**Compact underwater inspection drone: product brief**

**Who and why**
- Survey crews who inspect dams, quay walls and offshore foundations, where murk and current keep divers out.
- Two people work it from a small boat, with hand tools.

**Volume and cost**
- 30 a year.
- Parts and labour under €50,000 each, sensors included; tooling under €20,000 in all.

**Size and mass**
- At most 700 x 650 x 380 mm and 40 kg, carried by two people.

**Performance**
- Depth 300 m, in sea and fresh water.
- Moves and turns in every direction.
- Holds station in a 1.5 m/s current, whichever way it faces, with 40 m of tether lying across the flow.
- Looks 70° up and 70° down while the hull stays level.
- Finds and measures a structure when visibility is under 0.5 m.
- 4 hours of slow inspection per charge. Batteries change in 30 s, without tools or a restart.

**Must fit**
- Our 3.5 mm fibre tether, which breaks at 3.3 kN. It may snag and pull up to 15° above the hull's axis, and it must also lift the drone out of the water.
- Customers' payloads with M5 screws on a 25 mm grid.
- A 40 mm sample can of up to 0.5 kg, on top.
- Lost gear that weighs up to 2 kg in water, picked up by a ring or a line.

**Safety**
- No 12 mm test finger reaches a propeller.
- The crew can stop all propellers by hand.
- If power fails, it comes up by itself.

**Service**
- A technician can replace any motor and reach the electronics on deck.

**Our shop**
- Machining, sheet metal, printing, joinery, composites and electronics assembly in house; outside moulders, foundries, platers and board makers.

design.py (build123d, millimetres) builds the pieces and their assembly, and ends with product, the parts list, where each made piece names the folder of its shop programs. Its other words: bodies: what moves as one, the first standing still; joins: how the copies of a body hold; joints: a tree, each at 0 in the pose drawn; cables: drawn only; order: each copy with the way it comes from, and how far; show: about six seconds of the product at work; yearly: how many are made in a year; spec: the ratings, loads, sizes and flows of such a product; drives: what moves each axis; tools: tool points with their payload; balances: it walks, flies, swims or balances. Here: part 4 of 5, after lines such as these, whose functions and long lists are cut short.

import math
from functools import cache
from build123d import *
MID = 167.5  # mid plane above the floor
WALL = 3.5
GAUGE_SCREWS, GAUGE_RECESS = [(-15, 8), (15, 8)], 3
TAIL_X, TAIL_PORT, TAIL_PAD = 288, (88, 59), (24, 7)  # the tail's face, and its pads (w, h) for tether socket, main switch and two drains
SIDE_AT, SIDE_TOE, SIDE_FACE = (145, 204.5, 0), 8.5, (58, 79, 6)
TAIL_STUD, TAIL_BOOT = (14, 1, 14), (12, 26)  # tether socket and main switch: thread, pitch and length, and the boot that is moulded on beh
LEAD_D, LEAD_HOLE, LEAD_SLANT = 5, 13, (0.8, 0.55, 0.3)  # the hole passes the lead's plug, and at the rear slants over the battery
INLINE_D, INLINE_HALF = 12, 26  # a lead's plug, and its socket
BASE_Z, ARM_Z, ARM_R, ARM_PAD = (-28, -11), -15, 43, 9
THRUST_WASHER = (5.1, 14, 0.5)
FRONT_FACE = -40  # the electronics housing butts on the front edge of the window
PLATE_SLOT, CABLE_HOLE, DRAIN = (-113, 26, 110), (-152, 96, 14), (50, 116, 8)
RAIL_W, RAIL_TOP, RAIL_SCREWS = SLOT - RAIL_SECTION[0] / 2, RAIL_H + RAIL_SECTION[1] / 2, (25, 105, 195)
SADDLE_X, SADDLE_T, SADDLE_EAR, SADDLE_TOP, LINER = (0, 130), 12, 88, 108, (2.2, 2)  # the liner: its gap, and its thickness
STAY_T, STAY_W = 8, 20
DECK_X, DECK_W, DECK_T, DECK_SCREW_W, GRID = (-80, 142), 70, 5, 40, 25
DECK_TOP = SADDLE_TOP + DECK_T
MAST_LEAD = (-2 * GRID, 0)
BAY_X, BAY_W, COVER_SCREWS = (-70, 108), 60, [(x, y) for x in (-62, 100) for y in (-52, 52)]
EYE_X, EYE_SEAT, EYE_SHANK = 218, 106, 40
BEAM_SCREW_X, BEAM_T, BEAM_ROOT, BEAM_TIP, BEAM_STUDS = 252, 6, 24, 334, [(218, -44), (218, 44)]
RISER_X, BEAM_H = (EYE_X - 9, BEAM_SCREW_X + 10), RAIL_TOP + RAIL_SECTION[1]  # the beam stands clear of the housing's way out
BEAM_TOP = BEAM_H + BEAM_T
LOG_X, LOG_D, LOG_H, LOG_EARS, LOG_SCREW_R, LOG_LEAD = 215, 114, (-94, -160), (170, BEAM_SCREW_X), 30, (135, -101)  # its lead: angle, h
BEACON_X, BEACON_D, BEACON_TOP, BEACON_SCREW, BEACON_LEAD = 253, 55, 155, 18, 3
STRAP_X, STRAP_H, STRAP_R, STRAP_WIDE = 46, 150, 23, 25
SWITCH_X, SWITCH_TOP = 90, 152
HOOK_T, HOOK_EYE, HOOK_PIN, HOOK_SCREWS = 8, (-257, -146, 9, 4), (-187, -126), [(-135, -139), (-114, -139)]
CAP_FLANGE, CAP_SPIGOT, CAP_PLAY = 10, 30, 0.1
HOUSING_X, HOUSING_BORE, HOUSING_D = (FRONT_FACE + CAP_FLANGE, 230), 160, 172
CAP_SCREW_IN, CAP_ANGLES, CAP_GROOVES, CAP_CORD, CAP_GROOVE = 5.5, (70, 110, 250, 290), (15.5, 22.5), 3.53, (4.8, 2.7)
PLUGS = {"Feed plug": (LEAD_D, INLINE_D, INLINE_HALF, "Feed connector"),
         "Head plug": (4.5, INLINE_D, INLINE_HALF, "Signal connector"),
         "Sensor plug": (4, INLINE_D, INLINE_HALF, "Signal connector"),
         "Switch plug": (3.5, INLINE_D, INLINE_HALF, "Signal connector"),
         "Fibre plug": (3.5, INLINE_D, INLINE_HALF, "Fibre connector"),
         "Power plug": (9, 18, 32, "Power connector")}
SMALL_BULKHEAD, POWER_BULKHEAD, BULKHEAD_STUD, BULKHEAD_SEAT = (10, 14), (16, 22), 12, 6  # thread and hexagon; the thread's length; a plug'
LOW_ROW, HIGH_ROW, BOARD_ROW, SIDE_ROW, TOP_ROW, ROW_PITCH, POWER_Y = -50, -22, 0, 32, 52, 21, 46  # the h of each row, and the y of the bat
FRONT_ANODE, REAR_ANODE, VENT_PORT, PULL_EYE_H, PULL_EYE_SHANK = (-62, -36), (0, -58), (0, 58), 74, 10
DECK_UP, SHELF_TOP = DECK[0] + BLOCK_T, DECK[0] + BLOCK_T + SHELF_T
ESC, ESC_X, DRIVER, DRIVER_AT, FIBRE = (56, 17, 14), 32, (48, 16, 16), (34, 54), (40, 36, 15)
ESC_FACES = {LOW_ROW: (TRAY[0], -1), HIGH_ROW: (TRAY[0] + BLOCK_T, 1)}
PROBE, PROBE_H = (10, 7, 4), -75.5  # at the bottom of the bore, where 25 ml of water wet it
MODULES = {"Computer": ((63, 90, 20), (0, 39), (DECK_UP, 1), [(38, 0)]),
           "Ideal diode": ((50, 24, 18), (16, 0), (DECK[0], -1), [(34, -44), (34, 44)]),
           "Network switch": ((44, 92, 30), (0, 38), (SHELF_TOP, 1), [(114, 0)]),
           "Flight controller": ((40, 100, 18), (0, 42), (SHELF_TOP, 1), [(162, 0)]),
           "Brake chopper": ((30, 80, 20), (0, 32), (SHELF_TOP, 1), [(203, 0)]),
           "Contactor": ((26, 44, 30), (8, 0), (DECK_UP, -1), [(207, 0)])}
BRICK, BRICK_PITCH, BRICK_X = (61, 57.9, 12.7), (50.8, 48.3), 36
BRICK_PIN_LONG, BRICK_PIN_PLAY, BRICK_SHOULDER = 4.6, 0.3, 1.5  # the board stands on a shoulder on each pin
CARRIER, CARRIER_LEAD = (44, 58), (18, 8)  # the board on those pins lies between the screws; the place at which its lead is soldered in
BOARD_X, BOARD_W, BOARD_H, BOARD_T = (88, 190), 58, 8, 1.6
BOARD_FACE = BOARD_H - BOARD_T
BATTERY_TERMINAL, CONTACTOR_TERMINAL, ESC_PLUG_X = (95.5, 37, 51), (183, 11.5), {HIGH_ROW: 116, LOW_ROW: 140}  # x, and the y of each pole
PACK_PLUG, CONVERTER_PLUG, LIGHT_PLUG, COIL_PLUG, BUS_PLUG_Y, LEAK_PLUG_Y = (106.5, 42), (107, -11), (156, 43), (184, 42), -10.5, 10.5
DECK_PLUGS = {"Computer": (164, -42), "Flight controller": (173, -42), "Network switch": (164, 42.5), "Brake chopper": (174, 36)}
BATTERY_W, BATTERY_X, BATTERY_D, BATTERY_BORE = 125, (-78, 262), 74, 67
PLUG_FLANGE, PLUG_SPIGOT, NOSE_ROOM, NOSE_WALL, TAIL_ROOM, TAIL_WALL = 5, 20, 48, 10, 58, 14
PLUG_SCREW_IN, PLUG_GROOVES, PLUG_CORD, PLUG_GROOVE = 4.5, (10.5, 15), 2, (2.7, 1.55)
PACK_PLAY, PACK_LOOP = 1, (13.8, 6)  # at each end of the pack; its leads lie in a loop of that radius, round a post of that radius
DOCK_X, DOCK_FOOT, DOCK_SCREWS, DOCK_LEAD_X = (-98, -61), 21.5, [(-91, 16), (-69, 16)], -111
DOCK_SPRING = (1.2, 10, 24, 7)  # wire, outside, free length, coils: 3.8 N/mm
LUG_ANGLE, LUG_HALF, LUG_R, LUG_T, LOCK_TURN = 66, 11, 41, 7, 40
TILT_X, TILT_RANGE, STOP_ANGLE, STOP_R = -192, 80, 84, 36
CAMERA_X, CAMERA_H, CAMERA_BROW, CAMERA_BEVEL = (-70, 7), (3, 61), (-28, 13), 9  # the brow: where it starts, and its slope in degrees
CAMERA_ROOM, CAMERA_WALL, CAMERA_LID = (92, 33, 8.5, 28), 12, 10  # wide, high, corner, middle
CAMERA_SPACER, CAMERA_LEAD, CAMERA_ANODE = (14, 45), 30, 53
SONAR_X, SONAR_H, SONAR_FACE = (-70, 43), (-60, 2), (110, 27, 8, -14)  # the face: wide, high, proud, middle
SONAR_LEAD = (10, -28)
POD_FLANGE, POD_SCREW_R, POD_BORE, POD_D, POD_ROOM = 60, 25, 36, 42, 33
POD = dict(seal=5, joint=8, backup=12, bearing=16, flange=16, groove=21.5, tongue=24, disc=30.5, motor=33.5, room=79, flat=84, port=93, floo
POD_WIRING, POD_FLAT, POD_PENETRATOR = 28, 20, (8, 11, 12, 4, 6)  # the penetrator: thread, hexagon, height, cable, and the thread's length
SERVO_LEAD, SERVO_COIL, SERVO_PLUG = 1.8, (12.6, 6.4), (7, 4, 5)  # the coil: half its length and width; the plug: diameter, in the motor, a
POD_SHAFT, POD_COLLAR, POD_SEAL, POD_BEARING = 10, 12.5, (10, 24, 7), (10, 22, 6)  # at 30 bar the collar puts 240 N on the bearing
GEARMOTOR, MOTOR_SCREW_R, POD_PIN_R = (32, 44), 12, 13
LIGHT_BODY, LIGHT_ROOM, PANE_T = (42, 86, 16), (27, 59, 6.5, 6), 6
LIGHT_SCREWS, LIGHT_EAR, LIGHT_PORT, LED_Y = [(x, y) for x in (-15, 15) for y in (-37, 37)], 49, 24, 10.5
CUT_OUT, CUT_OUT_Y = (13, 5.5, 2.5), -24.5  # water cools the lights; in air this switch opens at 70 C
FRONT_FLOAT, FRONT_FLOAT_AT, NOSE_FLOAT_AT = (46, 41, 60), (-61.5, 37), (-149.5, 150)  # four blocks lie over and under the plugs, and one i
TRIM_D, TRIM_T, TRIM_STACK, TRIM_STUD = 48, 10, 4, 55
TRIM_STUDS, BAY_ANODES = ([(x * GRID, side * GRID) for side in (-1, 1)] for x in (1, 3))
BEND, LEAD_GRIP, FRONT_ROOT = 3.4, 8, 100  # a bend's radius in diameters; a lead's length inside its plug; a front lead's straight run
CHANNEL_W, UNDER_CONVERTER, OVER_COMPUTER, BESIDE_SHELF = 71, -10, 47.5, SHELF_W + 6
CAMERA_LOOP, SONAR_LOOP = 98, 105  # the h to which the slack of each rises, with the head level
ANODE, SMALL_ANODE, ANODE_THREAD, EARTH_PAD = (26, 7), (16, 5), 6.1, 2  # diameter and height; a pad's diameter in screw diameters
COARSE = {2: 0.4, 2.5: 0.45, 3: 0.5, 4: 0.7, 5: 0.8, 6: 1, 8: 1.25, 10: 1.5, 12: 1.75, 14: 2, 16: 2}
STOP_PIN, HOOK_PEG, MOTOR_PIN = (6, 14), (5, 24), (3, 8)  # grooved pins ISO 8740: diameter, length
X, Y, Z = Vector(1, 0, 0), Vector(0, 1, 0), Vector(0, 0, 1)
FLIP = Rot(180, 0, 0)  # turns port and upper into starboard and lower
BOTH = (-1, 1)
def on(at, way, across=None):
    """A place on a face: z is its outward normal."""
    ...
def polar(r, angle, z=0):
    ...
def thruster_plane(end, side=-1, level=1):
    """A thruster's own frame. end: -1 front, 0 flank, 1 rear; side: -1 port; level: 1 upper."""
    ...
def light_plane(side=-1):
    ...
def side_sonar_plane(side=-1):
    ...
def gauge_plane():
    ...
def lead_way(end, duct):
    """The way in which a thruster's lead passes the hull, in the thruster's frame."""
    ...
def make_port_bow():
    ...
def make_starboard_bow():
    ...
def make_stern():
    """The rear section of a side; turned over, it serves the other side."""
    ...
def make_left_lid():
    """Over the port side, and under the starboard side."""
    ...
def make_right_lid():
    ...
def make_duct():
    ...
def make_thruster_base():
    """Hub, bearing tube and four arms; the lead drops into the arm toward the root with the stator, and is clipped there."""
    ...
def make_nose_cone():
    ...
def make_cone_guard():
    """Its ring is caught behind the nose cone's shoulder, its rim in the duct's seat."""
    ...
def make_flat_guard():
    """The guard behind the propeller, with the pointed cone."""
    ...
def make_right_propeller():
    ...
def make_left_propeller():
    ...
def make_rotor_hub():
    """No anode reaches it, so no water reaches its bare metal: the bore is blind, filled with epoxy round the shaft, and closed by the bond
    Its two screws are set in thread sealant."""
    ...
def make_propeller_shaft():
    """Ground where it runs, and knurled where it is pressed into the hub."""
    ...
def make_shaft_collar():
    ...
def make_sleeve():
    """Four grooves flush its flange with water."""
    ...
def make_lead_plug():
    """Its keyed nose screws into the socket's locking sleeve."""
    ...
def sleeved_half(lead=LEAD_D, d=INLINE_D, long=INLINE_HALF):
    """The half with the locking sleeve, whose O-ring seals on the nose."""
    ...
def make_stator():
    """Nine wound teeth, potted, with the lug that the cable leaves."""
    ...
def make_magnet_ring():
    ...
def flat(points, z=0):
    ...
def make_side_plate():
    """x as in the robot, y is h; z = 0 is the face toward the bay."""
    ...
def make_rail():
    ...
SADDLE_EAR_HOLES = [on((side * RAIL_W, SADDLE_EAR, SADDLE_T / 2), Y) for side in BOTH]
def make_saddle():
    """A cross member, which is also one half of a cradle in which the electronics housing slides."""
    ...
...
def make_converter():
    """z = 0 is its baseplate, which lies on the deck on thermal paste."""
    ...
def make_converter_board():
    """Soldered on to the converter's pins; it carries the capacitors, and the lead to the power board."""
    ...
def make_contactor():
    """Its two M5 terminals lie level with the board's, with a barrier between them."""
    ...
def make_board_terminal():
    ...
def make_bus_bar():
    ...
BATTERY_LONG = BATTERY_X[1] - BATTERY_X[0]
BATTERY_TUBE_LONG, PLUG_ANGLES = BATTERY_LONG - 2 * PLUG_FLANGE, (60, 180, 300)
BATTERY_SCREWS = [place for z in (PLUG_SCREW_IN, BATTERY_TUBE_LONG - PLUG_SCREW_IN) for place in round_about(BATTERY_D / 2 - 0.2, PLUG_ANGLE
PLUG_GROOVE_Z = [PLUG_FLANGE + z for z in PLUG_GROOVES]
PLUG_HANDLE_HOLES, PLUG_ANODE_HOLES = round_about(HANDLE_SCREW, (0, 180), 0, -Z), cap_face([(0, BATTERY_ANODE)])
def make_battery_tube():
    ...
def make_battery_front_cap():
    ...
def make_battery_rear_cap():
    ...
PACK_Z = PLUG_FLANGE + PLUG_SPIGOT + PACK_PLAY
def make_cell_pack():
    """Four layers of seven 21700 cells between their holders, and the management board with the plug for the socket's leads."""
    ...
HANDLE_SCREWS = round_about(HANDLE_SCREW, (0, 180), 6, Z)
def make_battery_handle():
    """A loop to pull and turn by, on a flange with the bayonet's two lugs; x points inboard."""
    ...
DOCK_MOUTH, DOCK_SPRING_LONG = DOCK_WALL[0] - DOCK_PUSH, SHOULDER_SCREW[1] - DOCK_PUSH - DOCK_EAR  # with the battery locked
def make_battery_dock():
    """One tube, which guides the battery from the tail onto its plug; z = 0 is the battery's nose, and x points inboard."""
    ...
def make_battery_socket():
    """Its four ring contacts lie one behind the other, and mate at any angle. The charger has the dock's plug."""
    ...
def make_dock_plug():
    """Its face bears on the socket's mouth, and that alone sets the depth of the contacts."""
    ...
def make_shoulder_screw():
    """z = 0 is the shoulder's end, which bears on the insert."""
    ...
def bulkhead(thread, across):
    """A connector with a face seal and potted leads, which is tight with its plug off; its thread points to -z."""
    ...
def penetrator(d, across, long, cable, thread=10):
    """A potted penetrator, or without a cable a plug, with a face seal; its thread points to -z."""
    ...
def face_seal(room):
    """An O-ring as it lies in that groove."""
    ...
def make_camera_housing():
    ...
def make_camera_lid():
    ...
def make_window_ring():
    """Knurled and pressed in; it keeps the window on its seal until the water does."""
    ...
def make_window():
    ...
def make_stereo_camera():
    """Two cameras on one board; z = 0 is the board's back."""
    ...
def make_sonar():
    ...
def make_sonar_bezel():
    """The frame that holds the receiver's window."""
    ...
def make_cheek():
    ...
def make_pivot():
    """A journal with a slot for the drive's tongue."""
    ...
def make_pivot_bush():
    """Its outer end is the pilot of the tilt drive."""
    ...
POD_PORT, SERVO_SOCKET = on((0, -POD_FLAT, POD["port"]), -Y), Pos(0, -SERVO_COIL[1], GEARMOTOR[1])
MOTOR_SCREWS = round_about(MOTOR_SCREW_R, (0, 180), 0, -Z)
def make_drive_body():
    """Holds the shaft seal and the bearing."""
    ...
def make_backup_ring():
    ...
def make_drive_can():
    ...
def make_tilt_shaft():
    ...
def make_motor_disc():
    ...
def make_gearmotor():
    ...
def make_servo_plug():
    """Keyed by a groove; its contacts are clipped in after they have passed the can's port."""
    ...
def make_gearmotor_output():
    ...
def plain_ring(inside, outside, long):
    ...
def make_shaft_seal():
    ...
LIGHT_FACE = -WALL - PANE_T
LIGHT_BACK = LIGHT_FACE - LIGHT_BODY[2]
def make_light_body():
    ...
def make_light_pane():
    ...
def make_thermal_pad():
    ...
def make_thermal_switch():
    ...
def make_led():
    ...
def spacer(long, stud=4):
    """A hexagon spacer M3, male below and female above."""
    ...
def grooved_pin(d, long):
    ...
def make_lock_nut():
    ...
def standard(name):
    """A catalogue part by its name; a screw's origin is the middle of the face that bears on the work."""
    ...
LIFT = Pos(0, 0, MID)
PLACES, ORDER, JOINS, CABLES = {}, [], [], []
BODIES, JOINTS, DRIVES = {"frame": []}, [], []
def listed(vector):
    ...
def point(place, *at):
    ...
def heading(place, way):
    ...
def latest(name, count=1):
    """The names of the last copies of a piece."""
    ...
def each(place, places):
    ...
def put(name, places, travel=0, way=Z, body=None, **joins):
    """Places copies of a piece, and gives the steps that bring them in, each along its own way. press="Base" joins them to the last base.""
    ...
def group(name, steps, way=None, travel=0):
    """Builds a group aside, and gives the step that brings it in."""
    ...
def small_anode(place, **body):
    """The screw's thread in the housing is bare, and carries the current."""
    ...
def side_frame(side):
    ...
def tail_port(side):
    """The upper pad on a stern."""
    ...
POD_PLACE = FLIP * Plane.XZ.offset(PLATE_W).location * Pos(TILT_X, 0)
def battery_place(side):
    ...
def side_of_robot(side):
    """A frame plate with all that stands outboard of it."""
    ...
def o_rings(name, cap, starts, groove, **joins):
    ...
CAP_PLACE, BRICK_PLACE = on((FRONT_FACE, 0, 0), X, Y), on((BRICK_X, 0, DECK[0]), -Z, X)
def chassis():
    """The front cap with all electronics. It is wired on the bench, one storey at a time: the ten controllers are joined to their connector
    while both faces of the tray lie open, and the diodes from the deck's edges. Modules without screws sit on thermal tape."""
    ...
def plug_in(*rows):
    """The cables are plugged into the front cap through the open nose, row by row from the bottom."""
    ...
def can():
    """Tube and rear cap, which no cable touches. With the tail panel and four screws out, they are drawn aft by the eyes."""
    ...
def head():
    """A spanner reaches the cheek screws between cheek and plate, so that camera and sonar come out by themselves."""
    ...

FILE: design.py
def battery(side):
    front = battery_place(side)
    tube, tail = front * Pos(0, 0, PLUG_FLANGE), front * Pos(0, 0, BATTERY_LONG)
    nose = group(f"battery front {side:+}", [
        *put("Battery front cap", front),
        *put("Battery socket", front, 20, -Z),
        *o_rings("Battery O-ring", front, PLUG_GROOVE_Z, PLUG_GROOVE, press="Battery front cap")], -X, 25)
    back = group(f"battery rear {side:+}", [
        *put("Battery rear cap", tail * FLIP),
        *o_rings("Battery O-ring", tail * FLIP, PLUG_GROOVE_Z, PLUG_GROOVE, press="Battery rear cap")], X, 25)
    whole, = group(f"battery {side:+}", [
        *put("Battery tube", tube),
        *put("Cell pack", front * Pos(0, 0, PACK_Z), BATTERY_TUBE_LONG, glue="Battery tube"),  # a bead of silicone, which is cut to change the pack
        *nose,
        *back,
        *put("Battery screw", each(tube, BATTERY_SCREWS), 10),
        *put("Vent plug", tail, 14),
        *small_anode(tail * FLIP * PLUG_ANODE_HOLES[0]),
        *put("Battery handle", tail, 15),
        *put("Handle screw", each(tail, HANDLE_SCREWS), 16)], X, 380)
    JOINS.append([*latest("Battery handle"), f"Battery dock-{len(PLACES['Battery handle'])}", "snap"])
    return [{**whole, "turn": {"at": listed(point(LIFT * front)), "axis": listed(X), "angle": LOCK_TURN}}]


def saddles():
    steps = []
    for x in SADDLE_X:
        for level in BOTH:
            at = side_frame(-level) * on((x - SADDLE_T / 2, 0, 0), X, Y)
            steps += group(f"saddle {x} {level:+}", put("Saddle", at) + put("Liner", at, 15, glue="Saddle"), Z * level, 100)
            steps += put("Saddle screw", each(at, SADDLE_EAR_HOLES), 40)
    return steps


def bay(name, at, switch=False):
    """A payload plate, with the foam under it. The cables that run beside that foam are laid in before it goes on."""
    steps = put("Payload plate", at * Pos(0, 0, SADDLE_TOP))
    if switch:
        steps += put("Stop switch", at, 30) + put("Fitting screw", ears(3 * GRID), 20)
    steps += put("Bay float", at, 10, -Z, glue="Payload plate")
    return group(name, steps, heading(at, Z), 80) + put("Deck screw", each(at, flat(DECK_SCREWS, DECK_TOP)), 18)


def front_floats(at):
    """They are bonded to a payload plate, and come off with it."""
    (x, w), thick = FRONT_FLOAT_AT, FRONT_FLOAT[0]
    return put("Front float", each(at, flat([(x, side * w) for side in BOTH], SADDLE_TOP - thick)), 45, -X, glue="Payload plate")


def stay(at):
    return put("Stay", at * on((STAY_X - STAY_T / 2, 0, 0), X, Y), 60, -Z) + put("Stay screw", at * STAY_SCREW, 40)


def connector(end, side, level=1):
    """A motor's lead plugs into its feed: a front one under the lid, a flank one in the nose, a rear one behind the tail panel."""
    lead, feed = ([Vector(at) for at in points] for points in thruster_lead(end, side, level))
    way = (feed[0] - lead[-1]).normalized()
    onward = feed[1] - feed[0] if feed[1:] else X
    first, last = lead[-1] + way * bend_lead(LEAD_D, lead[-1] - lead[-2], way), feed[0] - way * bend_lead(LEAD_D, way, onward)
    at, inside = on((first + last) / 2, way), INLINE_HALF - LEAD_GRIP
    cable(LEAD_D, [*lead, point(at, 0, 0, -inside)])
    plugged([point(at, 0, 0, inside), *feed], to_controller)
    return group(f"connector {end:+} {side:+} {level:+}", put("Lead plug", at) + put("Lead socket", at * FLIP, 12, -Z), (Z * level, way, X)[end + 1], 70)


def decks():
    log, hook, eyes = Pos(LOG_X, 0, 0), Plane.XZ.offset(-HOOK_T / 2).location, [(EYE_X, side * RAIL_W) for side in BOTH]
    anodes, studs = each(FLIP, flat(BAY_ANODES, DECK_TOP)), each(FLIP, flat(TRIM_STUDS, DECK_TOP))
    raised = lambda places, by: [place * Pos(0, 0, by) for place in places]
    return [
        *group("log", put("Log guard", log) + put("Velocity log", log, 80, -Z) + put("Log screw", each(log, LOG_SCREWS), 18), -Z, 60),
        *put("Log guard screw", each(log, LOG_GUARD_SCREWS), 32),
        *bay("belly bay", FLIP),
        *chassis(),
        *stay(FLIP),
        *front_floats(FLIP),
        *can(),
        *plug_in(LOW_ROW, HIGH_ROW, BOARD_ROW, SIDE_ROW),
        *[step for side in BOTH for level in BOTH for step in connector(1, side, level)],
        *put("Aft float", Pos(), 60, glue="Saddle"),
        *put("Riser", flat([(0, side * RAIL_W) for side in BOTH], (RAIL_TOP + BEAM_H) / 2), 40),
        *group("tail beam", [
            *put("Tail beam", Pos(0, 0, BEAM_H)),
            *put("Beacon", Pos(BEACON_X, 0, BEAM_TOP), 10),
            *put("Beacon screw", each(Pos(0, 0, BEAM_H), BEACON_SCREWS), 18)], Z, 60),
        *put("Beam screw", flat([(BEAM_SCREW_X, side * RAIL_W) for side in BOTH], BEAM_TOP), 32),
        *bay("top bay", Pos(), switch=True),
        *stay(Pos()),
        *put("Antenna", Pos(), 30),
        *put("Fitting screw", ears(-2 * GRID), 20),
        *plug_in(TOP_ROW),
        *front_floats(Pos()),
        *group("tail panel", put("Tail panel", Pos()) + put("Panel float", on((TAIL_X - WALL, 0, 0), -X, -Y), 20, glue="Tail panel"), X, 70),
        *put("Panel screw", TAIL_PANEL_SCREWS, 30),
        *put("Top cover", Pos(), 90),
        *put("Cover screw", flat(COVER_SCREWS, DECK_TOP + 3), 30),
        *put("Panel screw", flat(BEAM_STUDS, BEAM_TOP + 4), 20),
        *put("Eye spacer", flat(eyes, BEAM_TOP), 30),
        *put("Eye bolt", flat(eyes, EYE_SEAT), 45),
        {"put": put("Carry loop", flat(eyes, EYE_SEAT))[0]["put"], "in_place": "threaded"},
        *put("Belly cover", FLIP, 60),
        *put("Cover screw", each(FLIP, flat(COVER_SCREWS, DECK_TOP + 3)), 30),
        *put("Strap cradle", Pos(), 30),
        *put("Fitting screw", ears(GRID), 20),
        {"put": put("Strap", Plane.XZ.location * Pos(STRAP_X, STRAP_H))[0]["put"], "in_place": "threaded"},
        *put("Anode", anodes, 20),
        *put("Bay screw", raised(anodes, ANODE[1]), 20),
        *put("Trim stud", raised(studs, TRIM_STUD - DECK_T), 10),
        *[step for k in range(TRIM_STACK) for step in put("Trim weight", raised(studs, k * TRIM_T), 40)],
        *put("Trim nut", raised(studs, TRIM_STACK * TRIM_T), 20),
        *group("hook", [
            *put("Tool holder", Pos()),
            *put("Hook", hook, 60, -X),
            *put("Hook screw", HOOK_SCREW_PLACES, 40),
            *put("Hook pin", hook * HOOK_PIN_HOLE * Pos(0, 0, -8), 10, press="Hook")], -Z, 40),
        *put("Bay screw", HOLDER_SCREWS, 20)]


# ================================================================ Cables
def bend_lead(d, before, after):
    """From a corner to the start of its bend."""
    return BEND * d * math.tan(math.radians(before.get_angle(after) / 2))


def cable(d, points, on_head=0, finish="black rubber"):
    """A cable along straight runs, with a bend at each corner; so many of its first stations ride on the head."""
    points = [Vector(p) + Z * MID for p in points]
    ways = [(b - a).normalized() for a, b in zip(points, points[1:])]
    stations = [(points[0], ways[0])]
    for corner, before, after in zip(points[1:], ways, ways[1:]):
        lead = bend_lead(d, before, after)
        stations += [(corner - before * lead, before), (corner + after * lead, after)]
    stations.append((points[-1], ways[-1]))
    CABLES.append({"d": d, "finish": finish, "through": [["head" if k < on_head else "frame", listed(at), listed(way)] for k, (at, way) in enumerate(stations)]})


def ends(name):
    """The x of a module's front and rear faces."""
    (long, *_), _, _, middles = MODULES[name]
    return middles[0][0] - long / 2, middles[0][0] + long / 2


def jog(x, y, start, end):
    """The two corners at which a signal cable that runs aft changes its height, from x on."""
    r, rise = 14, abs(end - start)
    angle = math.acos(1 - rise / (2 * r))
    first = x + r * math.tan(angle / 2)
    return [(first, y, start), (first + rise / math.tan(angle), y, end)]


EDGE_PLUG_X, EDGE_PLUG_H = BOARD_X[0] + 3, BOARD_FACE - 2


def plugged(points, inside, *more):
    """A cable whose last corner lies before its port, up to its plug; and the lead of that port's connector, which takes the way inside(y, h)."""
    _, y, h = points[-1]
    plug = PORTS[y, h]
    d, _, long, _ = PLUGS[plug]
    finish = "yellow plastic" if plug == "Fibre plug" else "black rubber"
    cable(d, [*points, (FRONT_FACE - BULKHEAD_SEAT - long + LEAD_GRIP, y, h)], *more, finish=finish)
    cable(d, [(FRONT_FACE + BULKHEAD_STUD, y, h), *inside(y, h)], finish=finish)


def to_controller(y, h):
    return [(ESC_X - ESC[0] / 2, y, h)]


def to_diode(y, h):
    return [(ends("Ideal diode")[0], y, h)]


def to_light_driver(y, h):
    return [(DRIVER_AT[0] - DRIVER[0] / 2, y, h)]


def to_board(y, h):
    return [*jog(BLOCK_FRONT, y, h, UNDER_CONVERTER), *jog(BRICK_X + CARRIER[0] / 2 + 2, y, UNDER_CONVERTER, EDGE_PLUG_H), (EDGE_PLUG_X, y, EDGE_PLUG_H)]


def to_hub(y, h):
    rise = jog(BLOCK_FRONT, y, h, OVER_COMPUTER) if h < OVER_COMPUTER else []
    return [*rise, (ends("Network switch")[0], y, max(h, OVER_COMPUTER))]


def to_fibre_converter(y, h):
    (hub_x, _), = MODULES["Network switch"][3]
    level = SHELF_TOP + MODULES["Network switch"][0][2] + FIBRE[2] / 2
    front, rear = ends("Computer")
    return [(front, y, h), (rear, 0, level), (hub_x - FIBRE[0] / 2, 0, level)]


def thruster_lead(end, side, level):
    """A motor's lead up to the corner before its connector, and the feed from the next corner to the one before its port."""
    duct, out = thruster_plane(end, side, level), lambda x, w, h: (x, side * w, h)
    root = lambda long: [point(duct.location, x, 0, ARM_Z) for x in (13, long)]
    hole_x, hole_h = CABLE_HOLE[0], level * CABLE_HOLE[1]
    if end == 0:
        return [*root(66), out(-110, 140, -36), out(-117, 104, -28)], [out(-112, ROW_PITCH, LOW_ROW)]
    if end < 0:
        grommet = [out(hole_x, 91, hole_h), out(hole_x, 56, hole_h)]
        if level > 0:
            return root(FRONT_ROOT), [*grommet, out(-92, 50, hole_h), out(-90, 65, -38), out(-91, ROW_PITCH, HIGH_ROW)]
        x, h = (-90, LOW_ROW) if side < 0 else (-104, HIGH_ROW)
        return root(FRONT_ROOT), [*grommet, (x, 0, hole_h), (x, 0, h)]
    lead = [*root(ARM_R + 5), root(ARM_R + 5)[1] + heading(duct.location, lead_way(end, duct)) * 18]
    if level > 0:
        return [*lead, out(252, 63, 53)], [out(257, 62, -39), out(241, 89, -35), out(-107, 86, -34), out(-105, 2 * ROW_PITCH, LOW_ROW)]
    return [*lead, out(270, 60, -51)], [out(270, 69, 38), out(246, 87, 34), out(-108, 85, 31), out(-106, 65, 19), out(-96, 43, 14), out(-104, 2 * ROW_PITCH, HIGH_ROW)]


def lay_side_cables(side):
    """Those from the tail run forward between the frame plate and the battery, and through the plate's slot."""
    out = lambda x, w, h: (x, side * w, h)
    plugged([out(DOCK_LEAD_X, BATTERY_W - 18, 0), out(DOCK_LEAD_X, POWER_Y, BOARD_ROW)], to_diode)
    loop, post = PACK_LOOP
    for d, z, finish in ((4, 12.5, "red plastic"), (4, 17, "black plastic"), (2.5, 20.5, "grey plastic")):
        corners = [(0, -post), (loop, -post), (loop, 2 * loop - post), (-loop, 2 * loop - post), (-loop, -post)]
        cable(d, [point(battery_place(side), x, y, z) for x, y in corners], finish=finish)
    lamp, sonar = light_plane(side).location, side_sonar_plane(side).location
    in_lamp = lambda *points: [point(lamp, x, y, LIGHT_FACE - LIGHT_ROOM[3] + 2.1) for x, y in points]
    lamp_lead = [*in_lamp((0, LIGHT_PORT)), point(lamp, 0, LIGHT_PORT, LIGHT_BACK - 21)]
    plugged([*lamp_lead, out(-174, 95, 31), out(-123, 94, 25), out(-120, row(6)[-1], SIDE_ROW)], to_light_driver)
    cable(1.2, in_lamp((1.5, LIGHT_PORT + 0.8), (11.5, LIGHT_PORT - 2), (11.5, CUT_OUT_Y), (CUT_OUT[0] / 2, CUT_OUT_Y)), finish="red plastic")
    cable(1.2, in_lamp((-5, CUT_OUT_Y + CUT_OUT[1] / 2), (-8, -LED_Y - 7)), finish="red plastic")
    cable(1.2, in_lamp((1.2, LIGHT_PORT - 1.2), (8, LED_Y + 7)), finish="black plastic")
    for pole in BOTH:
        cable(1.2, in_lamp((8 * pole, 7 - LED_Y), (8 * pole, LED_Y - 7)), finish="red plastic" if pole < 0 else "black plastic")
    aft = [point(sonar, -side * x, 22, -19) for x in (SIDE_FACE[0] / 2, 57)]
    plugged([*aft, out(186, 146, 43), out(193, 98, 42), out(166, 95, 31), out(-105, 92, 35), out(-110, 55, 37), out(-98, 1.5 * ROW_PITCH, SIDE_ROW)], to_hub)
    back = point(tail_port(side), 0, 0, -TAIL_STUD[2] - TAIL_BOOT[1])
    forward = [back, (215, back.Y, back.Z), out(196, 84, 37), out(-105, 82, 38)]
    if side < 0:
        plugged([*forward, (-113, -64, 45), (-112, -20, 42), (-110, -ROW_PITCH, BOARD_ROW)], to_board)
    else:
        plugged([*forward, (-113, 62, 46), (-108, 2 * ROW_PITCH, TOP_ROW)], to_fibre_converter)
    cable(8, [out(-135, 54.5, CABLE_HOLE[1]), out(-103, 51.5, CABLE_HOLE[1])], finish="grey fabric")  # a braided sleeve on the feed that lies open in the nose


def lay_unit_cables():
    gauge, log, outlet = gauge_plane().location, LOG_X * X + polar(LOG_D / 2, *LOG_LEAD), POD_PLACE * POD_PORT
    tilt_lead = [point(outlet, 0, 0, -POD_PENETRATOR[4]), point(outlet, 0, 0, 26)]
    plugged([*tilt_lead, (-196, 100, 44), (-168, 88, 36), (-120, 90, 18), (-101, 40, 13), (-106, ROW_PITCH, BOARD_ROW)], to_board)
    (a, b), start, end = SERVO_COIL, POD["port"], POD["motor"] + GEARMOTOR[1] + 3
    coil = [(0, b), (a, b), (a, -b), (-a, -b), (-a, b), (a, b), (a, -b), (SERVO_PLUG[0] / 2, -b)]
    cable(SERVO_LEAD, [tilt_lead[0], *[point(POD_PLACE, x, y, start + (end - start) * min(k, 6) / 6) for k, (x, y) in enumerate(coil)]], finish="grey plastic")
    plugged([point(gauge, 0, 0, -24), point(gauge, 0, 0, -32), (-148, -114, 48), (-140, -104, 14), (-118, -84, 12), (-106, -ROW_PITCH / 2, SIDE_ROW)], to_hub)
    # These four run along the bay floats
    plugged([log, LOG_X * X + polar(LOG_D / 2 + 20, *LOG_LEAD), (140, CHANNEL_W, log.Z), (-96, CHANNEL_W, log.Z), (-92, ROW_PITCH / 2, -69), (-88, ROW_PITCH / 2, SIDE_ROW)], to_hub)
    beacon, under_deck = BEAM_TOP + BEACON_LEAD, SADDLE_TOP - 11
    plugged([(BEACON_X - BEACON_D / 2, 0, beacon), (205, 0, beacon), (205, -CHANNEL_W, beacon), (-92, -CHANNEL_W, beacon), (-88, -2 * ROW_PITCH, 85), (-88, -2 * ROW_PITCH, TOP_ROW)], to_hub)
    plugged([(SWITCH_X, 0, DECK_TOP), (SWITCH_X, 0, under_deck), (SWITCH_X + 4, CHANNEL_W, under_deck), (-87, CHANNEL_W, under_deck), (-94, 33, 86),
             (-84, 1.5 * ROW_PITCH, TOP_ROW), (-84, 0, BOARD_ROW)], to_board)
    plugged([(*MAST_LEAD, DECK_TOP), (*MAST_LEAD, under_deck), (-88, 0, 74), (-88, 0, TOP_ROW)], to_hub)
    # The head's two cables hang in loops, for its whole range; no other cable runs through a loop
    camera, sonar = (TILT_X + CAMERA_X[1] - CAMERA_SPACER[1], 0, CAMERA_LEAD), (TILT_X + SONAR_X[1] + 16, *SONAR_LEAD)
    plugged([camera, (TILT_X + 46, 0, CAMERA_LEAD), (-119, -4, 32), (-124, -8, CAMERA_LOOP), (-90, -ROW_PITCH, CAMERA_LOOP), (-90, -ROW_PITCH, TOP_ROW)], to_hub, 3)
    plugged([sonar, (-114, *SONAR_LEAD), (-122, 14, SONAR_LOOP), (-90, ROW_PITCH, SONAR_LOOP), (-90, ROW_PITCH, TOP_ROW)], to_hub, 1)


def lay_power_leads():
    """From the board's plugs each hangs down in a loop, so that it can be pulled off with the board in place."""
    red = lambda d, points: cable(d, points, finish="red plastic")
    up_to = lambda x, y, h: [(x, y, h), (x, y, BOARD_FACE)]
    esc, diode = ESC_X + ESC[0] / 2, ends("Ideal diode")[1]
    for y in row(5):
        red(5, [(esc, y, HIGH_ROW), (esc + 14, y, HIGH_ROW), (esc + 30, y, -36), *up_to(ESC_PLUG_X[HIGH_ROW], y, -36)])
        red(5, [(esc, y, LOW_ROW), *up_to(ESC_PLUG_X[LOW_ROW], y, LOW_ROW)])
    pads = point(BRICK_PLACE, *CARRIER_LEAD, BRICK[2] + BRICK_SHOULDER + BOARD_T + 2)
    red(4, [pads, (60, pads.Y, pads.Z), (72, -15.5, pads.Z), (86, -15.5, -19), *up_to(*CONVERTER_PLUG, -19)])
    for side in BOTH:
        for y, finish in zip(BATTERY_TERMINAL[1:], ("red plastic", "black plastic")):
            cable(5, [(x, side * y, BOARD_FACE - 2.5) for x in (diode, BATTERY_TERMINAL[0])], finish=finish)
        x, y, beside, driver = LIGHT_PLUG[0], side * LIGHT_PLUG[1], side * BESIDE_SHELF, DRIVER_AT[0] + DRIVER[0] / 2
        red(3, [(driver, side * DRIVER_AT[1], 30), (driver + 8, side * DRIVER_AT[1], 30), (driver + 20, beside, 30), (x, beside, 30), (x, beside, -14), *up_to(x, y, -14)])
    h, face = SHELF_TOP + 10, lambda name: MODULES[name][0][1] / 2
    red(2.5, [(203, face("Contactor"), 12), (203, COIL_PLUG[1], 12), (203, COIL_PLUG[1], -14), *up_to(*COIL_PLUG, -14)])
    round_shelf = lambda x, y: [(x, math.copysign(BESIDE_SHELF, y), h), (x, math.copysign(BESIDE_SHELF, y), -14), *up_to(x, y, -14)]
    red(3, [(ends("Computer")[1], -38, h), (80, -38, h), (94, -BESIDE_SHELF, h), *round_shelf(*DECK_PLUGS["Computer"])])
    red(3, [(DECK_PLUGS["Flight controller"][0], -face("Flight controller"), h), *round_shelf(*DECK_PLUGS["Flight controller"])])
    red(3, [(122, face("Network switch"), h), (122, BESIDE_SHELF, h), *round_shelf(*DECK_PLUGS["Network switch"])])
    red(4, [(196, face("Brake chopper"), h), (196, BESIDE_SHELF, h), (192, BESIDE_SHELF, -32), *up_to(*DECK_PLUGS["Brake chopper"], -32)])


def lay_signal_leads():
    """The CAN bus through all ten motor controllers, the packs' lines, the leak probe, and the links between the modules."""
    grey = lambda d, points: cable(d, points, finish="grey plastic")
    esc, diode, off = ESC_X + ESC[0] / 2, ends("Ideal diode")[1], 4.5
    link = lambda a, b: grey(1.6, [(esc, *a), (esc + 8, *a), (esc + 8, *b), (esc, *b)])
    first, last = row(5)[0] - off, row(5)[-1] + off
    grey(1.6, [(EDGE_PLUG_X, BUS_PLUG_Y, BOARD_FACE - 0.8), (80, BUS_PLUG_Y, BOARD_FACE - 0.8), (73, BUS_PLUG_Y, -16), (73, first, -17), (esc, first, -17)])
    link((last, HIGH_ROW), (last, LOW_ROW))
    for h in ESC_FACES:
        for a, b in zip(row(5), row(5)[1:]):
            link((a + off, h), (b - off, h))
    for side in BOTH:
        x, y = PACK_PLUG[0], side * PACK_PLUG[1]
        grey(2.5, [(diode, y, -3), (diode + 7, y, -3), (diode + 20, y, -12), (x, y, -12), (x, y, BOARD_FACE)])
    probe = HOUSING_X[0] + CAP_SPIGOT + PROBE[2]
    grey(2, [(probe, 0, PROBE_H), (probe + 8, 0, PROBE_H), (probe + 26, LEAK_PLUG_Y, -62), *[(x, LEAK_PLUG_Y, h) for x, h in ((80, -62), (80, BOARD_FACE - 1), (EDGE_PLUG_X, BOARD_FACE - 1))]])
    hub, top = ends("Network switch"), SHELF_TOP + MODULES["Network switch"][0][2]
    for start, end in ((ends("Computer")[1], hub[0]), (hub[1], ends("Flight controller")[0])):
        grey(3, [(start, 0, SHELF_TOP + 9), (end, 0, SHELF_TOP + 9)])
    grey(2, [(sum(hub) / 2 + FIBRE[0] / 2, 0, top + 8), (hub[1] + 10, 0, top + 8), (hub[1] + 10, 0, top - 7), (hub[1], 0, top - 7)])


ORDER.extend([*side_of_robot(-1), *head(), *side_of_robot(1), *saddles(), *decks(), *battery(-1), *battery(1)])
lay_side_cables(-1)
lay_side_cables(1)
lay_unit_cables()
lay_power_leads()
lay_signal_leads()


def placed(name, piece):
    return [place * piece for place in PLACES[name]]

STANDARD = {
    "Collar screw": "ISO4026 M3x4", "Propeller screw": "ISO7380 M3x8", "Arm screw": "TAPPING 2.9x13", "Nose cone screw": "TAPPING 2.9x22",
    "Guard screw": "TAPPING 2.2x9.5", "Duct screw": "TAPPING 3.5x19", "Pane screw": "ISO7380 M3x10", "Light screw": "TAPPING 3.5x25",
    "Shell insert": "INSERT M4x8", "Side sonar screw": "TAPPING 3.5x13", "Gauge screw": "ISO10642 M3x10", "Anode screw": "ISO7380 M4x10",
    "Gearmotor screw": "ISO10642 M3x8", "Drive screw": "ISO4762 M4x20", "Rail screw": "ISO10642 M4x16", "Post foot screw": "ISO7380 M5x16",
    "Dock insert": "INSERT M5x10", "Dock screw": "TAPPING 4.2x13", "Shell screw": "ISO7380 M4x12", "Stern screw": "ISO10642 M4x12",
    "Post screw": "ISO4762 M5x20", "Block screw": "ISO4762 M4x50", "Shelf screw": "ISO4762 M4x12", "Module screw": "ISO4762 M3x16",
    "Board screw": "ISO7380 M3x6", "Cap screw": "ISO10642 M4x12", "Camera screw": "ISO7380 M3x6", "Window seal": "ORING 15x1.5",
    "Camera lid screw": "ISO4762 M4x20", "Pivot screw": "ISO7380 M3x8", "Cheek screw": "ISO4017 M4x8", "Battery screw": "ISO10642 M3x8",
    "Handle screw": "ISO7380 M4x14", "Saddle screw": "ISO4762 M5x20", "Deck screw": "ISO7380 M5x16", "Log screw": "ISO10642 M5x16",
    "Log guard screw": "ISO4762 M5x30", "Beam screw": "ISO4762 M5x30", "Panel screw": "ISO7380 M4x10", "Cover screw": "ISO7380 M4x8",
    "Fitting screw": "ISO7380 M5x10", "Bay screw": "ISO7380 M5x12", "Hook screw": "TAPPING 4.2x25", "Stay screw": "ISO10642 M5x35",
    "Beacon screw": "ISO10642 M5x16", "Converter screw": "ISO4762 M3x20", "Bus bar screw": "ISO7380 M5x8", "Camera anode screw": "ISO7380 M4x25",
    "Trim stud": f"ROD M5x{TRIM_STUD}"}

if __name__ == "__main__":
    assembly = Compound(children=[
        *placed("Port bow", make_port_bow()),  # Port bow
        *placed("Starboard bow", make_starboard_bow()),  # Starboard bow
        *placed("Stern", make_stern()),  # Stern
        *placed("Left lid", make_left_lid()),  # Left lid
        *placed("Right lid", make_right_lid()),  # Right lid
        *placed("Duct", make_duct()),  # Duct
        *placed("Top cover", make_top_cover()),  # Top cover
        *placed("Belly cover", make_belly_cover()),  # Belly cover
        *placed("Tail panel", make_tail_panel()),  # Tail panel
        *placed("Thruster base", make_thruster_base()),  # Thruster base
        *placed("Nose cone", make_nose_cone()),  # Nose cone
        *placed("Cone guard", make_cone_guard()),  # Cone guard
        *placed("Flat guard", make_flat_guard()),  # Flat guard
        *placed("Left propeller", make_left_propeller()),  # Left propeller
        *placed("Right propeller", make_right_propeller()),  # Right propeller
        *placed("Battery dock", make_battery_dock()),  # Battery dock
        *placed("Battery handle", make_battery_handle()),  # Battery handle
        *placed("Log guard", make_log_guard()),  # Log guard
        *placed("Tool holder", make_tool_holder()),  # Tool holder
        *placed("Strap cradle", make_strap_cradle()),  # Strap cradle
        *placed("Rotor hub", make_rotor_hub()),  # Rotor hub
        *placed("Propeller shaft", make_propeller_shaft()),  # Propeller shaft
        *placed("Shaft collar", make_shaft_collar()),  # Shaft collar
        *placed("Side plate", make_side_plate()),  # Side plate
        *placed("Rail", make_rail()),  # Rail
        *placed("Saddle", make_saddle()),  # Saddle
        *placed("Payload plate", make_payload_plate()),  # Payload plate
        *placed("Stay", make_stay()),  # Stay
        *placed("Riser", make_riser()),  # Riser
        *placed("Tail beam", make_tail_beam()),  # Tail beam
        *placed("Eye spacer", make_eye_spacer()),  # Eye spacer
        *placed("Post", make_post()),  # Post
        *placed("Hook", make_hook()),  # Hook
        *placed("Left float", make_left_float()),  # Left float
        *placed("Right float", make_right_float()),  # Right float
        *placed("Bay float", make_bay_float()),  # Bay float
        *placed("Aft float", make_aft_float()),  # Aft float
        *placed("Drive float", make_drive_float()),  # Drive float
        *placed("Front float", make_front_float()),  # Front float
        *placed("Tail float", make_tail_float()),  # Tail float
        *placed("Panel float", make_panel_float()),  # Panel float
        *placed("Trim weight", make_trim_weight()),  # Trim weight
        *placed("Housing tube", make_housing_tube()),  # Housing tube
        *placed("Front cap", make_front_cap()),  # Front cap
        *placed("Rear cap", make_rear_cap()),  # Rear cap
        *placed("Drive tray", make_drive_tray()),  # Drive tray
        *placed("Computer deck", make_computer_deck()),  # Computer deck
        *placed("Shelf", make_shelf()),  # Shelf
        *placed("Power board", make_power_board()),  # Power board
        *placed("Converter board", make_converter_board()),  # Converter board
        *placed("Bus bar", make_bus_bar()),  # Bus bar
        *placed("Battery tube", make_battery_tube()),  # Battery tube
        *placed("Battery front cap", make_battery_front_cap()),  # Battery front cap
        *placed("Battery rear cap", make_battery_rear_cap()),  # Battery rear cap
        *placed("Camera housing", make_camera_housing()),  # Camera housing
        *placed("Camera lid", make_camera_lid()),  # Camera lid
        *placed("Window ring", make_window_ring()),  # Window ring
        *placed("Cheek", make_cheek()),  # Cheek
        *placed("Pivot", make_pivot()),  # Pivot
        *placed("Pivot bush", make_pivot_bush()),  # Pivot bush
        *placed("Drive body", make_drive_body()),  # Drive body
        *placed("Backup ring", make_backup_ring()),  # Backup ring
        *placed("Drive can", make_drive_can()),  # Drive can
        *placed("Tilt shaft", make_tilt_shaft()),  # Tilt shaft
        *placed("Motor disc", make_motor_disc()),  # Motor disc
        *placed("Light body", make_light_body()),  # Light body
        *placed("Light pane", make_light_pane()),  # Light pane
        *placed("Sleeve bearing", make_sleeve()),  # Sleeve bearing
        *placed("Thrust washer", plain_ring(*THRUST_WASHER)),  # Thrust washer
        *placed("Stator", make_stator()),  # Stator
        *placed("Magnet ring", make_magnet_ring()),  # Magnet ring
        *placed("Lead plug", make_lead_plug()),  # Lead plug
        *placed("Lead socket", sleeved_half()),  # Lead socket
        *placed("LED", make_led()),  # LED
        *placed("Thermal pad", make_thermal_pad()),  # Thermal pad
        *placed("Thermal switch", make_thermal_switch()),  # Thermal switch
        *placed("Grommet", make_grommet()),  # Grommet
        *placed("Battery O-ring", stretched_ring(BATTERY_BORE, PLUG_GROOVE, PLUG_CORD)),  # Battery O-ring
        *placed("Drive O-ring", stretched_ring(POD_BORE, PLUG_GROOVE, PLUG_CORD)),  # Drive O-ring
        *placed("Cap O-ring", stretched_ring(HOUSING_BORE, CAP_GROOVE, CAP_CORD)),  # Cap O-ring
        *placed("Light seal", face_seal(LIGHT_ROOM)),  # Light seal
        *placed("Camera seal", face_seal(CAMERA_ROOM)),  # Camera seal
        *placed("Light penetrator", penetrator(6, 9, 12, 3.5, 8)),  # Light penetrator
        *placed("Feed connector", bulkhead(*SMALL_BULKHEAD)),  # Feed connector
        *placed("Signal connector", bulkhead(*SMALL_BULKHEAD)),  # Signal connector
        *placed("Fibre connector", bulkhead(*SMALL_BULKHEAD)),  # Fibre connector
        *placed("Power connector", bulkhead(*POWER_BULKHEAD)),  # Power connector
        *placed("Feed plug", sleeved_half(*PLUGS["Feed plug"][:3])),  # Feed plug
        *placed("Head plug", sleeved_half(*PLUGS["Head plug"][:3])),  # Head plug
        *placed("Sensor plug", sleeved_half(*PLUGS["Sensor plug"][:3])),  # Sensor plug
        *placed("Switch plug", sleeved_half(*PLUGS["Switch plug"][:3])),  # Switch plug
        *placed("Fibre plug", sleeved_half(*PLUGS["Fibre plug"][:3])),  # Fibre plug
        *placed("Power plug", sleeved_half(*PLUGS["Power plug"][:3])),  # Power plug
        *placed("Camera penetrator", penetrator(10, 14, 18, PLUGS["Head plug"][0], 9)),  # Camera penetrator
        *placed("Vent plug", penetrator(10, 14, 8, 0, 12)),  # Vent plug
        *placed("Drive penetrator", penetrator(*POD_PENETRATOR)),  # Drive penetrator
        *placed("Servo plug", make_servo_plug()),  # Servo plug
        *placed("Side sonar", make_side_sonar()),  # Side sonar
        *placed("Depth gauge", make_depth_gauge()),  # Depth gauge
        *placed("Gearmotor", make_gearmotor()),  # Gearmotor
        *placed("Gearmotor output", make_gearmotor_output()),  # Gearmotor output
        *placed("Bearing outer ring", plain_ring(14.2, *POD_BEARING[1:])),  # Bearing outer ring
        *placed("Bearing inner ring", plain_ring(POD_BEARING[0], 13.8, POD_BEARING[2])),  # Bearing inner ring
        *placed("Shaft seal", make_shaft_seal()),  # Shaft seal
        *placed("Dock plug", make_dock_plug()),  # Dock plug
        *placed("Dock spring", plain_ring(DOCK_SPRING[1] - 2 * DOCK_SPRING[0], DOCK_SPRING[1], DOCK_SPRING_LONG)),  # Dock spring
        *placed("Plug screw", make_shoulder_screw()),  # Plug screw
        *placed("Battery socket", make_battery_socket()),  # Battery socket
        *placed("Cell pack", make_cell_pack()),  # Cell pack
        *placed("Stop pin", grooved_pin(*STOP_PIN)),  # Stop pin
        *placed("Hook pin", grooved_pin(*HOOK_PEG)),  # Hook pin
        *placed("Motor pin", grooved_pin(*MOTOR_PIN)),  # Motor pin
        *placed("Motor controller", module(ESC)),  # Motor controller
        *placed("Leak probe", module(PROBE)),  # Leak probe
        *placed("Contactor", make_contactor()),  # Contactor
        *placed("Board terminal", make_board_terminal()),  # Board terminal
        *placed("Brake chopper", module(*MODULES["Brake chopper"][:2])),  # Brake chopper
        *placed("Ideal diode", module(*MODULES["Ideal diode"][:2])),  # Ideal diode
        *placed("Network switch", module(*MODULES["Network switch"][:2])),  # Network switch
        *placed("Computer", module(*MODULES["Computer"][:2])),  # Computer
        *placed("Flight controller", module(*MODULES["Flight controller"][:2])),  # Flight controller
        *placed("Light driver", module(DRIVER)),  # Light driver
        *placed("Fibre converter", module(FIBRE)),  # Fibre converter
        *placed("Converter", make_converter()),  # Converter
        *placed("Board spacer", spacer(DECK_UP - BOARD_H)),  # Board spacer
        *placed("Camera spacer", spacer(CAMERA_SPACER[1])),  # Camera spacer
        *placed("Stereo camera", make_stereo_camera()),  # Stereo camera
        *placed("Window", make_window()),  # Window
        *placed("Sonar", make_sonar()),  # Sonar
        *placed("Sonar bezel", make_sonar_bezel()),  # Sonar bezel
        *placed("Liner", make_liner()),  # Liner
        *placed("Velocity log", make_velocity_log()),  # Velocity log
        *placed("Beacon", make_beacon()),  # Beacon
        *placed("Antenna", make_antenna()),  # Antenna
        *placed("Stop switch", make_stop_switch()),  # Stop switch
        *placed("Carry loop", make_carry_loop()),  # Carry loop
        *placed("Strap", make_strap()),  # Strap
        *placed("Main switch", make_main_switch()),  # Main switch
        *placed("Tether socket", make_tether_socket()),  # Tether socket
        *placed("Socket nut", make_socket_nut()),  # Socket nut
        *placed("Eye bolt", eye_bolt(EYE_SHANK)),  # Eye bolt
        *placed("Pull eye", eye_bolt(PULL_EYE_SHANK)),  # Pull eye
        *placed("Anode", anode(ANODE, 5)),  # Anode
        *placed("Small anode", anode(SMALL_ANODE, 4)),  # Small anode
        *placed("Trim nut", make_lock_nut()),  # Trim nut
        *placed("Collar screw", standard(STANDARD["Collar screw"])),  # Collar screw
        *placed("Propeller screw", standard(STANDARD["Propeller screw"])),  # Propeller screw
        *placed("Arm screw", standard(STANDARD["Arm screw"])),  # Arm screw
        *placed("Nose cone screw", standard(STANDARD["Nose cone screw"])),  # Nose cone screw
        *placed("Guard screw", standard(STANDARD["Guard screw"])),  # Guard screw
        *placed("Duct screw", standard(STANDARD["Duct screw"])),  # Duct screw
        *placed("Pane screw", standard(STANDARD["Pane screw"])),  # Pane screw
        *placed("Light screw", standard(STANDARD["Light screw"])),  # Light screw
        *placed("Shell insert", standard(STANDARD["Shell insert"])),  # Shell insert
        *placed("Side sonar screw", standard(STANDARD["Side sonar screw"])),  # Side sonar screw
        *placed("Gauge screw", standard(STANDARD["Gauge screw"])),  # Gauge screw
        *placed("Gearmotor screw", standard(STANDARD["Gearmotor screw"])),  # Gearmotor screw
        *placed("Drive screw", standard(STANDARD["Drive screw"])),  # Drive screw
        *placed("Rail screw", standard(STANDARD["Rail screw"])),  # Rail screw
        *placed("Post foot screw", standard(STANDARD["Post foot screw"])),  # Post foot screw
        *placed("Dock insert", standard(STANDARD["Dock insert"])),  # Dock insert
        *placed("Dock screw", standard(STANDARD["Dock screw"])),  # Dock screw
        *placed("Shell screw", standard(STANDARD["Shell screw"])),  # Shell screw
        *placed("Stern screw", standard(STANDARD["Stern screw"])),  # Stern screw
        *placed("Post screw", standard(STANDARD["Post screw"])),  # Post screw
        *placed("Block screw", standard(STANDARD["Block screw"])),  # Block screw
        *placed("Shelf screw", standard(STANDARD["Shelf screw"])),  # Shelf screw
        *placed("Module screw", standard(STANDARD["Module screw"])),  # Module screw
        *placed("Board screw", standard(STANDARD["Board screw"])),  # Board screw
        *placed("Cap screw", standard(STANDARD["Cap screw"])),  # Cap screw
        *placed("Camera screw", standard(STANDARD["Camera screw"])),  # Camera screw
        *placed("Window seal", standard(STANDARD["Window seal"])),  # Window seal
        *placed("Camera lid screw", standard(STANDARD["Camera lid screw"])),  # Camera lid screw
        *placed("Pivot screw", standard(STANDARD["Pivot screw"])),  # Pivot screw
        *placed("Cheek screw", standard(STANDARD["Cheek screw"])),  # Cheek screw
        *placed("Battery screw", standard(STANDARD["Battery screw"])),  # Battery screw
        *placed("Handle screw", standard(STANDARD["Handle screw"])),  # Handle screw
        *placed("Saddle screw", standard(STANDARD["Saddle screw"])),  # Saddle screw
        *placed("Deck screw", standard(STANDARD["Deck screw"])),  # Deck screw
        *placed("Log screw", standard(STANDARD["Log screw"])),  # Log screw
        *placed("Log guard screw", standard(STANDARD["Log guard screw"])),  # Log guard screw
        *placed("Beam screw", standard(STANDARD["Beam screw"])),  # Beam screw
        *placed("Panel screw", standard(STANDARD["Panel screw"])),  # Panel screw
        *placed("Cover screw", standard(STANDARD["Cover screw"])),  # Cover screw
        *placed("Fitting screw", standard(STANDARD["Fitting screw"])),  # Fitting screw
        *placed("Bay screw", standard(STANDARD["Bay screw"])),  # Bay screw
        *placed("Hook screw", standard(STANDARD["Hook screw"])),  # Hook screw
        *placed("Anode screw", standard(STANDARD["Anode screw"])),  # Anode screw
        *placed("Stay screw", standard(STANDARD["Stay screw"])),  # Stay screw
        *placed("Beacon screw", standard(STANDARD["Beacon screw"])),  # Beacon screw
        *placed("Converter screw", standard(STANDARD["Converter screw"])),  # Converter screw
        *placed("Bus bar screw", standard(STANDARD["Bus bar screw"])),  # Bus bar screw
        *placed("Camera anode screw", standard(STANDARD["Camera anode screw"])),  # Camera anode screw
        *placed("Trim stud", standard(STANDARD["Trim stud"])),  # Trim stud
    ])

NYLON, ALUMINIUM, SHEET, STAINLESS, COPPER = "PA12", "aluminium 6061-T6", "aluminium 5052-H32", "stainless steel 316", "copper"
FOAM = "foam"
WHITE, BLACK, GREY, ANODISED = "white paint", "black plastic", "dark grey plastic", "black anodised"
SERVO = "servo gearmotor 12 V 10 W, gearbox 200:1, with absolute encoder"
SONAR = "multibeam imaging sonar 1.2 and 2.1 MHz 12 V 20 W, 300 m"


def made(name, material, finish):
    return {name: {"folder": name.lower().replace(" ", "_"), "material": material, "finish": finish}}


def unit(name, material, finish, grams, threads=()):
    return {"bought": name, "material": material, "finish": finish, "grams": grams, "threads": list(threads)}


def catalogue(part):
    """Screws and inserts are A4 stainless, for sea water. Machine screws are set with medium threadlocker, which also keeps water out of the aluminium's threads.
    It crazes acrylic, so the pane screws have a dry nylon patch (DIN 267-28) and silicone grease in its place."""
    material = "rubber NBR" if part.startswith("ORING") else STAINLESS
    return {"bought": part, "material": material, "finish": "black rubber" if "rubber" in material else material}


def nuts(places, d, long, male=False, pitch=None):
    return [{"male": male, "d": d, "pitch": pitch or COARSE[d], "from": listed(point(place)), "to": listed(point(place, 0, 0, -long))} for place in places]


def stud(d, long, place=Pos(), pitch=None):
    return nuts([place], d, long, True, pitch)


def bulkhead_unit(rating, thread, grams):
    threads = stud(thread, BULKHEAD_STUD) + stud(thread, 5, Pos(0, 0, BULKHEAD_SEAT + 5))
    return unit(f"bulkhead connector M{thread} {rating}, 300 m also unmated, with face seal and potted leads", ALUMINIUM, ANODISED, grams, threads)


def plug_unit(name, rating, grams):
    lead, d = PLUGS[name][:2]
    return {name: unit(f"cable plug {rating}, 300 m, with locking sleeve, moulded on to its {lead:g} mm cable", "TPU", "black rubber", grams, nuts([Pos()], d - 2, 5.5))}


def pin_unit(d, long):
    return unit(f"grooved pin ISO 8740 {d} x {long}", STAINLESS, STAINLESS, round(0.0063 * d * d * long, 1))


def spacer_unit(long):
    return unit(f"hexagon spacer M3 x {long:g}, male and female", "brass C360", "nickel", round(0.21 * long, 1), stud(3, 4) + nuts([Pos(0, 0, long)], 3, 8))


def thrust(corners, flanks, tilt):
    turns = {joint["name"]: 360 * (flanks if "flank" in joint["name"] else corners) for joint in JOINTS if joint["name"] != "tilt"}
    return {"move": {**turns, "tilt": tilt}, "seconds": 1.5}


TAIL_THREAD = stud(TAIL_STUD[0], TAIL_STUD[2], pitch=TAIL_STUD[1])

product = {
    "name": "Underwater inspection robot",
    "yearly": 30,
    "balances": True,  # it swims
    "pieces": {
        **made("Port bow", NYLON, WHITE),
        **made("Starboard bow", NYLON, WHITE),
        **made("Stern", NYLON, WHITE),
        **made("Left lid", NYLON, WHITE),
        **made("Right lid", NYLON, WHITE),
        **made("Duct", NYLON, WHITE),
        **made("Top cover", NYLON, WHITE),
        **made("Belly cover", NYLON, WHITE),
        **made("Tail panel", NYLON, BLACK),
        **made("Thruster base", NYLON, BLACK),
        **made("Nose cone", NYLON, BLACK),
        **made("Cone guard", NYLON, BLACK),
        **made("Flat guard", NYLON, BLACK),
        **made("Left propeller", NYLON, BLACK),
        **made("Right propeller", NYLON, BLACK),
        **made("Battery dock", NYLON, BLACK),
        **made("Battery handle", NYLON, BLACK),
        **made("Log guard", NYLON, BLACK),
        **made("Tool holder", NYLON, BLACK),
        **made("Strap cradle", NYLON, BLACK),
        **made("Rotor hub", ALUMINIUM, ANODISED),
        **made("Propeller shaft", STAINLESS, STAINLESS),
        **made("Shaft collar", STAINLESS, STAINLESS),
        **made("Side plate", ALUMINIUM, ANODISED),
        **made("Rail", ALUMINIUM, ANODISED),
        **made("Saddle", ALUMINIUM, ANODISED),
        **made("Payload plate", ALUMINIUM, ANODISED),
        **made("Stay", ALUMINIUM, ANODISED),
        **made("Riser", ALUMINIUM, ANODISED),
        **made("Tail beam", ALUMINIUM, ANODISED),
        **made("Eye spacer", STAINLESS, STAINLESS),
        **made("Post", ALUMINIUM, ANODISED),
        **made("Hook", ALUMINIUM, ANODISED),
        **made("Left float", FOAM, GREY),
        **made("Right float", FOAM, GREY),
        **made("Bay float", FOAM, GREY),
        **made("Aft float", FOAM, GREY),
        **made("Drive float", FOAM, GREY),
        **made("Front float", FOAM, GREY),
        **made("Tail float", FOAM, GREY),
        **made("Panel float", FOAM, GREY),
        **made("Trim weight", STAINLESS, STAINLESS),
        **made("Housing tube", ALUMINIUM, ANODISED),
        **made("Front cap", ALUMINIUM, ANODISED),
        **made("Rear cap", ALUMINIUM, ANODISED),
        **made("Drive tray", ALUMINIUM, "aluminium"),
        **made("Computer deck", ALUMINIUM, "aluminium"),
        **made("Shelf", SHEET, "aluminium"),
        **made("Power board", "FR4", "green plastic"),
        **made("Converter board", "FR4", "green plastic"),
        **made("Bus bar", COPPER, "tin"),
        **made("Battery tube", ALUMINIUM, ANODISED),
        **made("Battery front cap", ALUMINIUM, ANODISED),
        **made("Battery rear cap", ALUMINIUM, ANODISED),
        **made("Camera housing", ALUMINIUM, ANODISED),
        **made("Camera lid", ALUMINIUM, ANODISED),
        **made("Window ring", STAINLESS, STAINLESS),
        **made("Cheek", ALUMINIUM, ANODISED),
        **made("Pivot", STAINLESS, STAINLESS),
        **made("Pivot bush", "acetal (POM)", BLACK),
        **made("Drive body", ALUMINIUM, ANODISED),
        **made("Backup ring", STAINLESS, STAINLESS),
        **made("Drive can", ALUMINIUM, ANODISED),
        **made("Tilt shaft", STAINLESS, STAINLESS),
        **made("Motor disc", ALUMINIUM, "aluminium"),
        **made("Light body", ALUMINIUM, "aluminium"),
        **made("Light pane", "acrylic", "clear"),
        "Sleeve bearing": unit("water-lubricated PEEK flanged sleeve bearing 5 x 7 x 5, grooved flange 14", "PPS-GF40", "grey plastic", 0.4),
        "Thrust washer": unit("lapped thrust washer 5 x 14 x 0.5", STAINLESS, STAINLESS, 0.5),
        "Stator": unit("potted stator 28 x 14 of a brushless motor 48 V 400 W, with lead", "copper", BLACK, 72),
        "Magnet ring": unit("coated 12-pole magnet ring 35 x 23", "stainless steel 430", BLACK, 38),
        "Lead plug": unit("moulded inline plug 3-pole 80 V 10 A, 300 m, on the motor's lead", "TPU", "black rubber", 5, stud(10, 5, Pos(0, 0, 5))),
        "Lead socket": unit("moulded inline socket 3-pole 80 V 10 A, 300 m, with locking sleeve and lead", "TPU", "black rubber", 5, nuts([Pos()], 10, 5.5)),
        "LED": unit("COB LED 36 V 28 W 4000 lm", "aluminium 6061-T6", "#f2e9b8 plastic", 2),
        "Thermal pad": unit("self-adhesive thermal pad 18 x 18 x 0.3, 6 W/mK", "silicone", "grey plastic", 0.3),
        "Thermal switch": unit("thermal cut-out 70 C, 48 V 2 A, self-resetting", "PBT-GF30", "white plastic", 0.5),
        "Grommet": unit("slit cable grommet 7 x 14 x 4", "rubber EPDM", "black rubber", 1),
        "Battery O-ring": unit("O-ring NBR 63 x 2", "rubber NBR", "black rubber", 0.8),
        "Drive O-ring": unit("O-ring NBR 32 x 2", "rubber NBR", "black rubber", 0.4),
        "Cap O-ring": unit("O-ring NBR 152 x 3.53 (AS568-258)", "rubber NBR", "black rubber", 5.8),
        "Light seal": unit("O-ring NBR 56 x 1.5", "rubber NBR", "black rubber", 0.4),
        "Camera seal": unit("O-ring NBR 78 x 1.5", "rubber NBR", "black rubber", 0.6),
        "Light penetrator": unit("potted cable penetrator M6 with face seal", STAINLESS, STAINLESS, 6, stud(6, 8)),
        "Feed connector": bulkhead_unit("3-pole 80 V 10 A", SMALL_BULKHEAD[0], 10),
        "Signal connector": bulkhead_unit("8-pole 60 V 3 A", SMALL_BULKHEAD[0], 10),
        "Fibre connector": bulkhead_unit("for one single-mode fibre", SMALL_BULKHEAD[0], 10),
        "Power connector": bulkhead_unit("2 + 2-pole 80 V 60 A", POWER_BULKHEAD[0], 28),
        **plug_unit("Feed plug", "3-pole 80 V 10 A", 5),
        **plug_unit("Head plug", "8-pole 60 V 3 A", 5),
        **plug_unit("Sensor plug", "8-pole 60 V 3 A", 5),
        **plug_unit("Switch plug", "8-pole 60 V 3 A", 5),
        **plug_unit("Fibre plug", "for one single-mode fibre", 5),
        **plug_unit("Power plug", "2 + 2-pole 80 V 60 A", 18),
        "Camera penetrator": unit("short potted cable penetrator M10 with face seal", ALUMINIUM, ANODISED, 11, stud(10, 9)),
        "Vent plug": unit("vent plug M10 with face seal and 0.7 bar relief valve", STAINLESS, STAINLESS, 16, stud(10, 12)),
        "Drive penetrator": unit("potted cable penetrator M8 with face seal and 110 mm lead", ALUMINIUM, ANODISED, 5, stud(POD_PENETRATOR[0], POD_PENETRATOR[4])),
        "Servo plug": unit("keyed miniature plug 4-pole 30 V 3 A", "PA6", "white plastic", 0.6),
        "Side sonar": unit("side-looking sonar 12 V 3 W, 300 m", "TPU", BLACK, 210),
        "Depth gauge": unit("pressure and temperature sensor 30 bar 5 V", "brass C360", "#b8641e plastic", 45, nuts(flat(GAUGE_SCREWS, -7), 3, 5)),
        "Gearmotor": unit(SERVO, STAINLESS, STAINLESS, 165, nuts(MOTOR_SCREWS, 3, 7)),
        "Gearmotor output": unit(SERVO, STAINLESS, STAINLESS, 12),
        "Bearing outer ring": {"bought": "BEARING 6900"},
        "Bearing inner ring": {"bought": "BEARING 6900"},
        "Shaft seal": unit("rotary shaft seal 10 x 24 x 7, 30 bar", "rubber FKM", "black rubber", 4),
        "Dock plug": unit("wet-mate coaxial plug 2 + 2-pole 80 V 60 A for a floating mount, mates with 35 N, with moulded lead", "brass C360", "black rubber", 70),
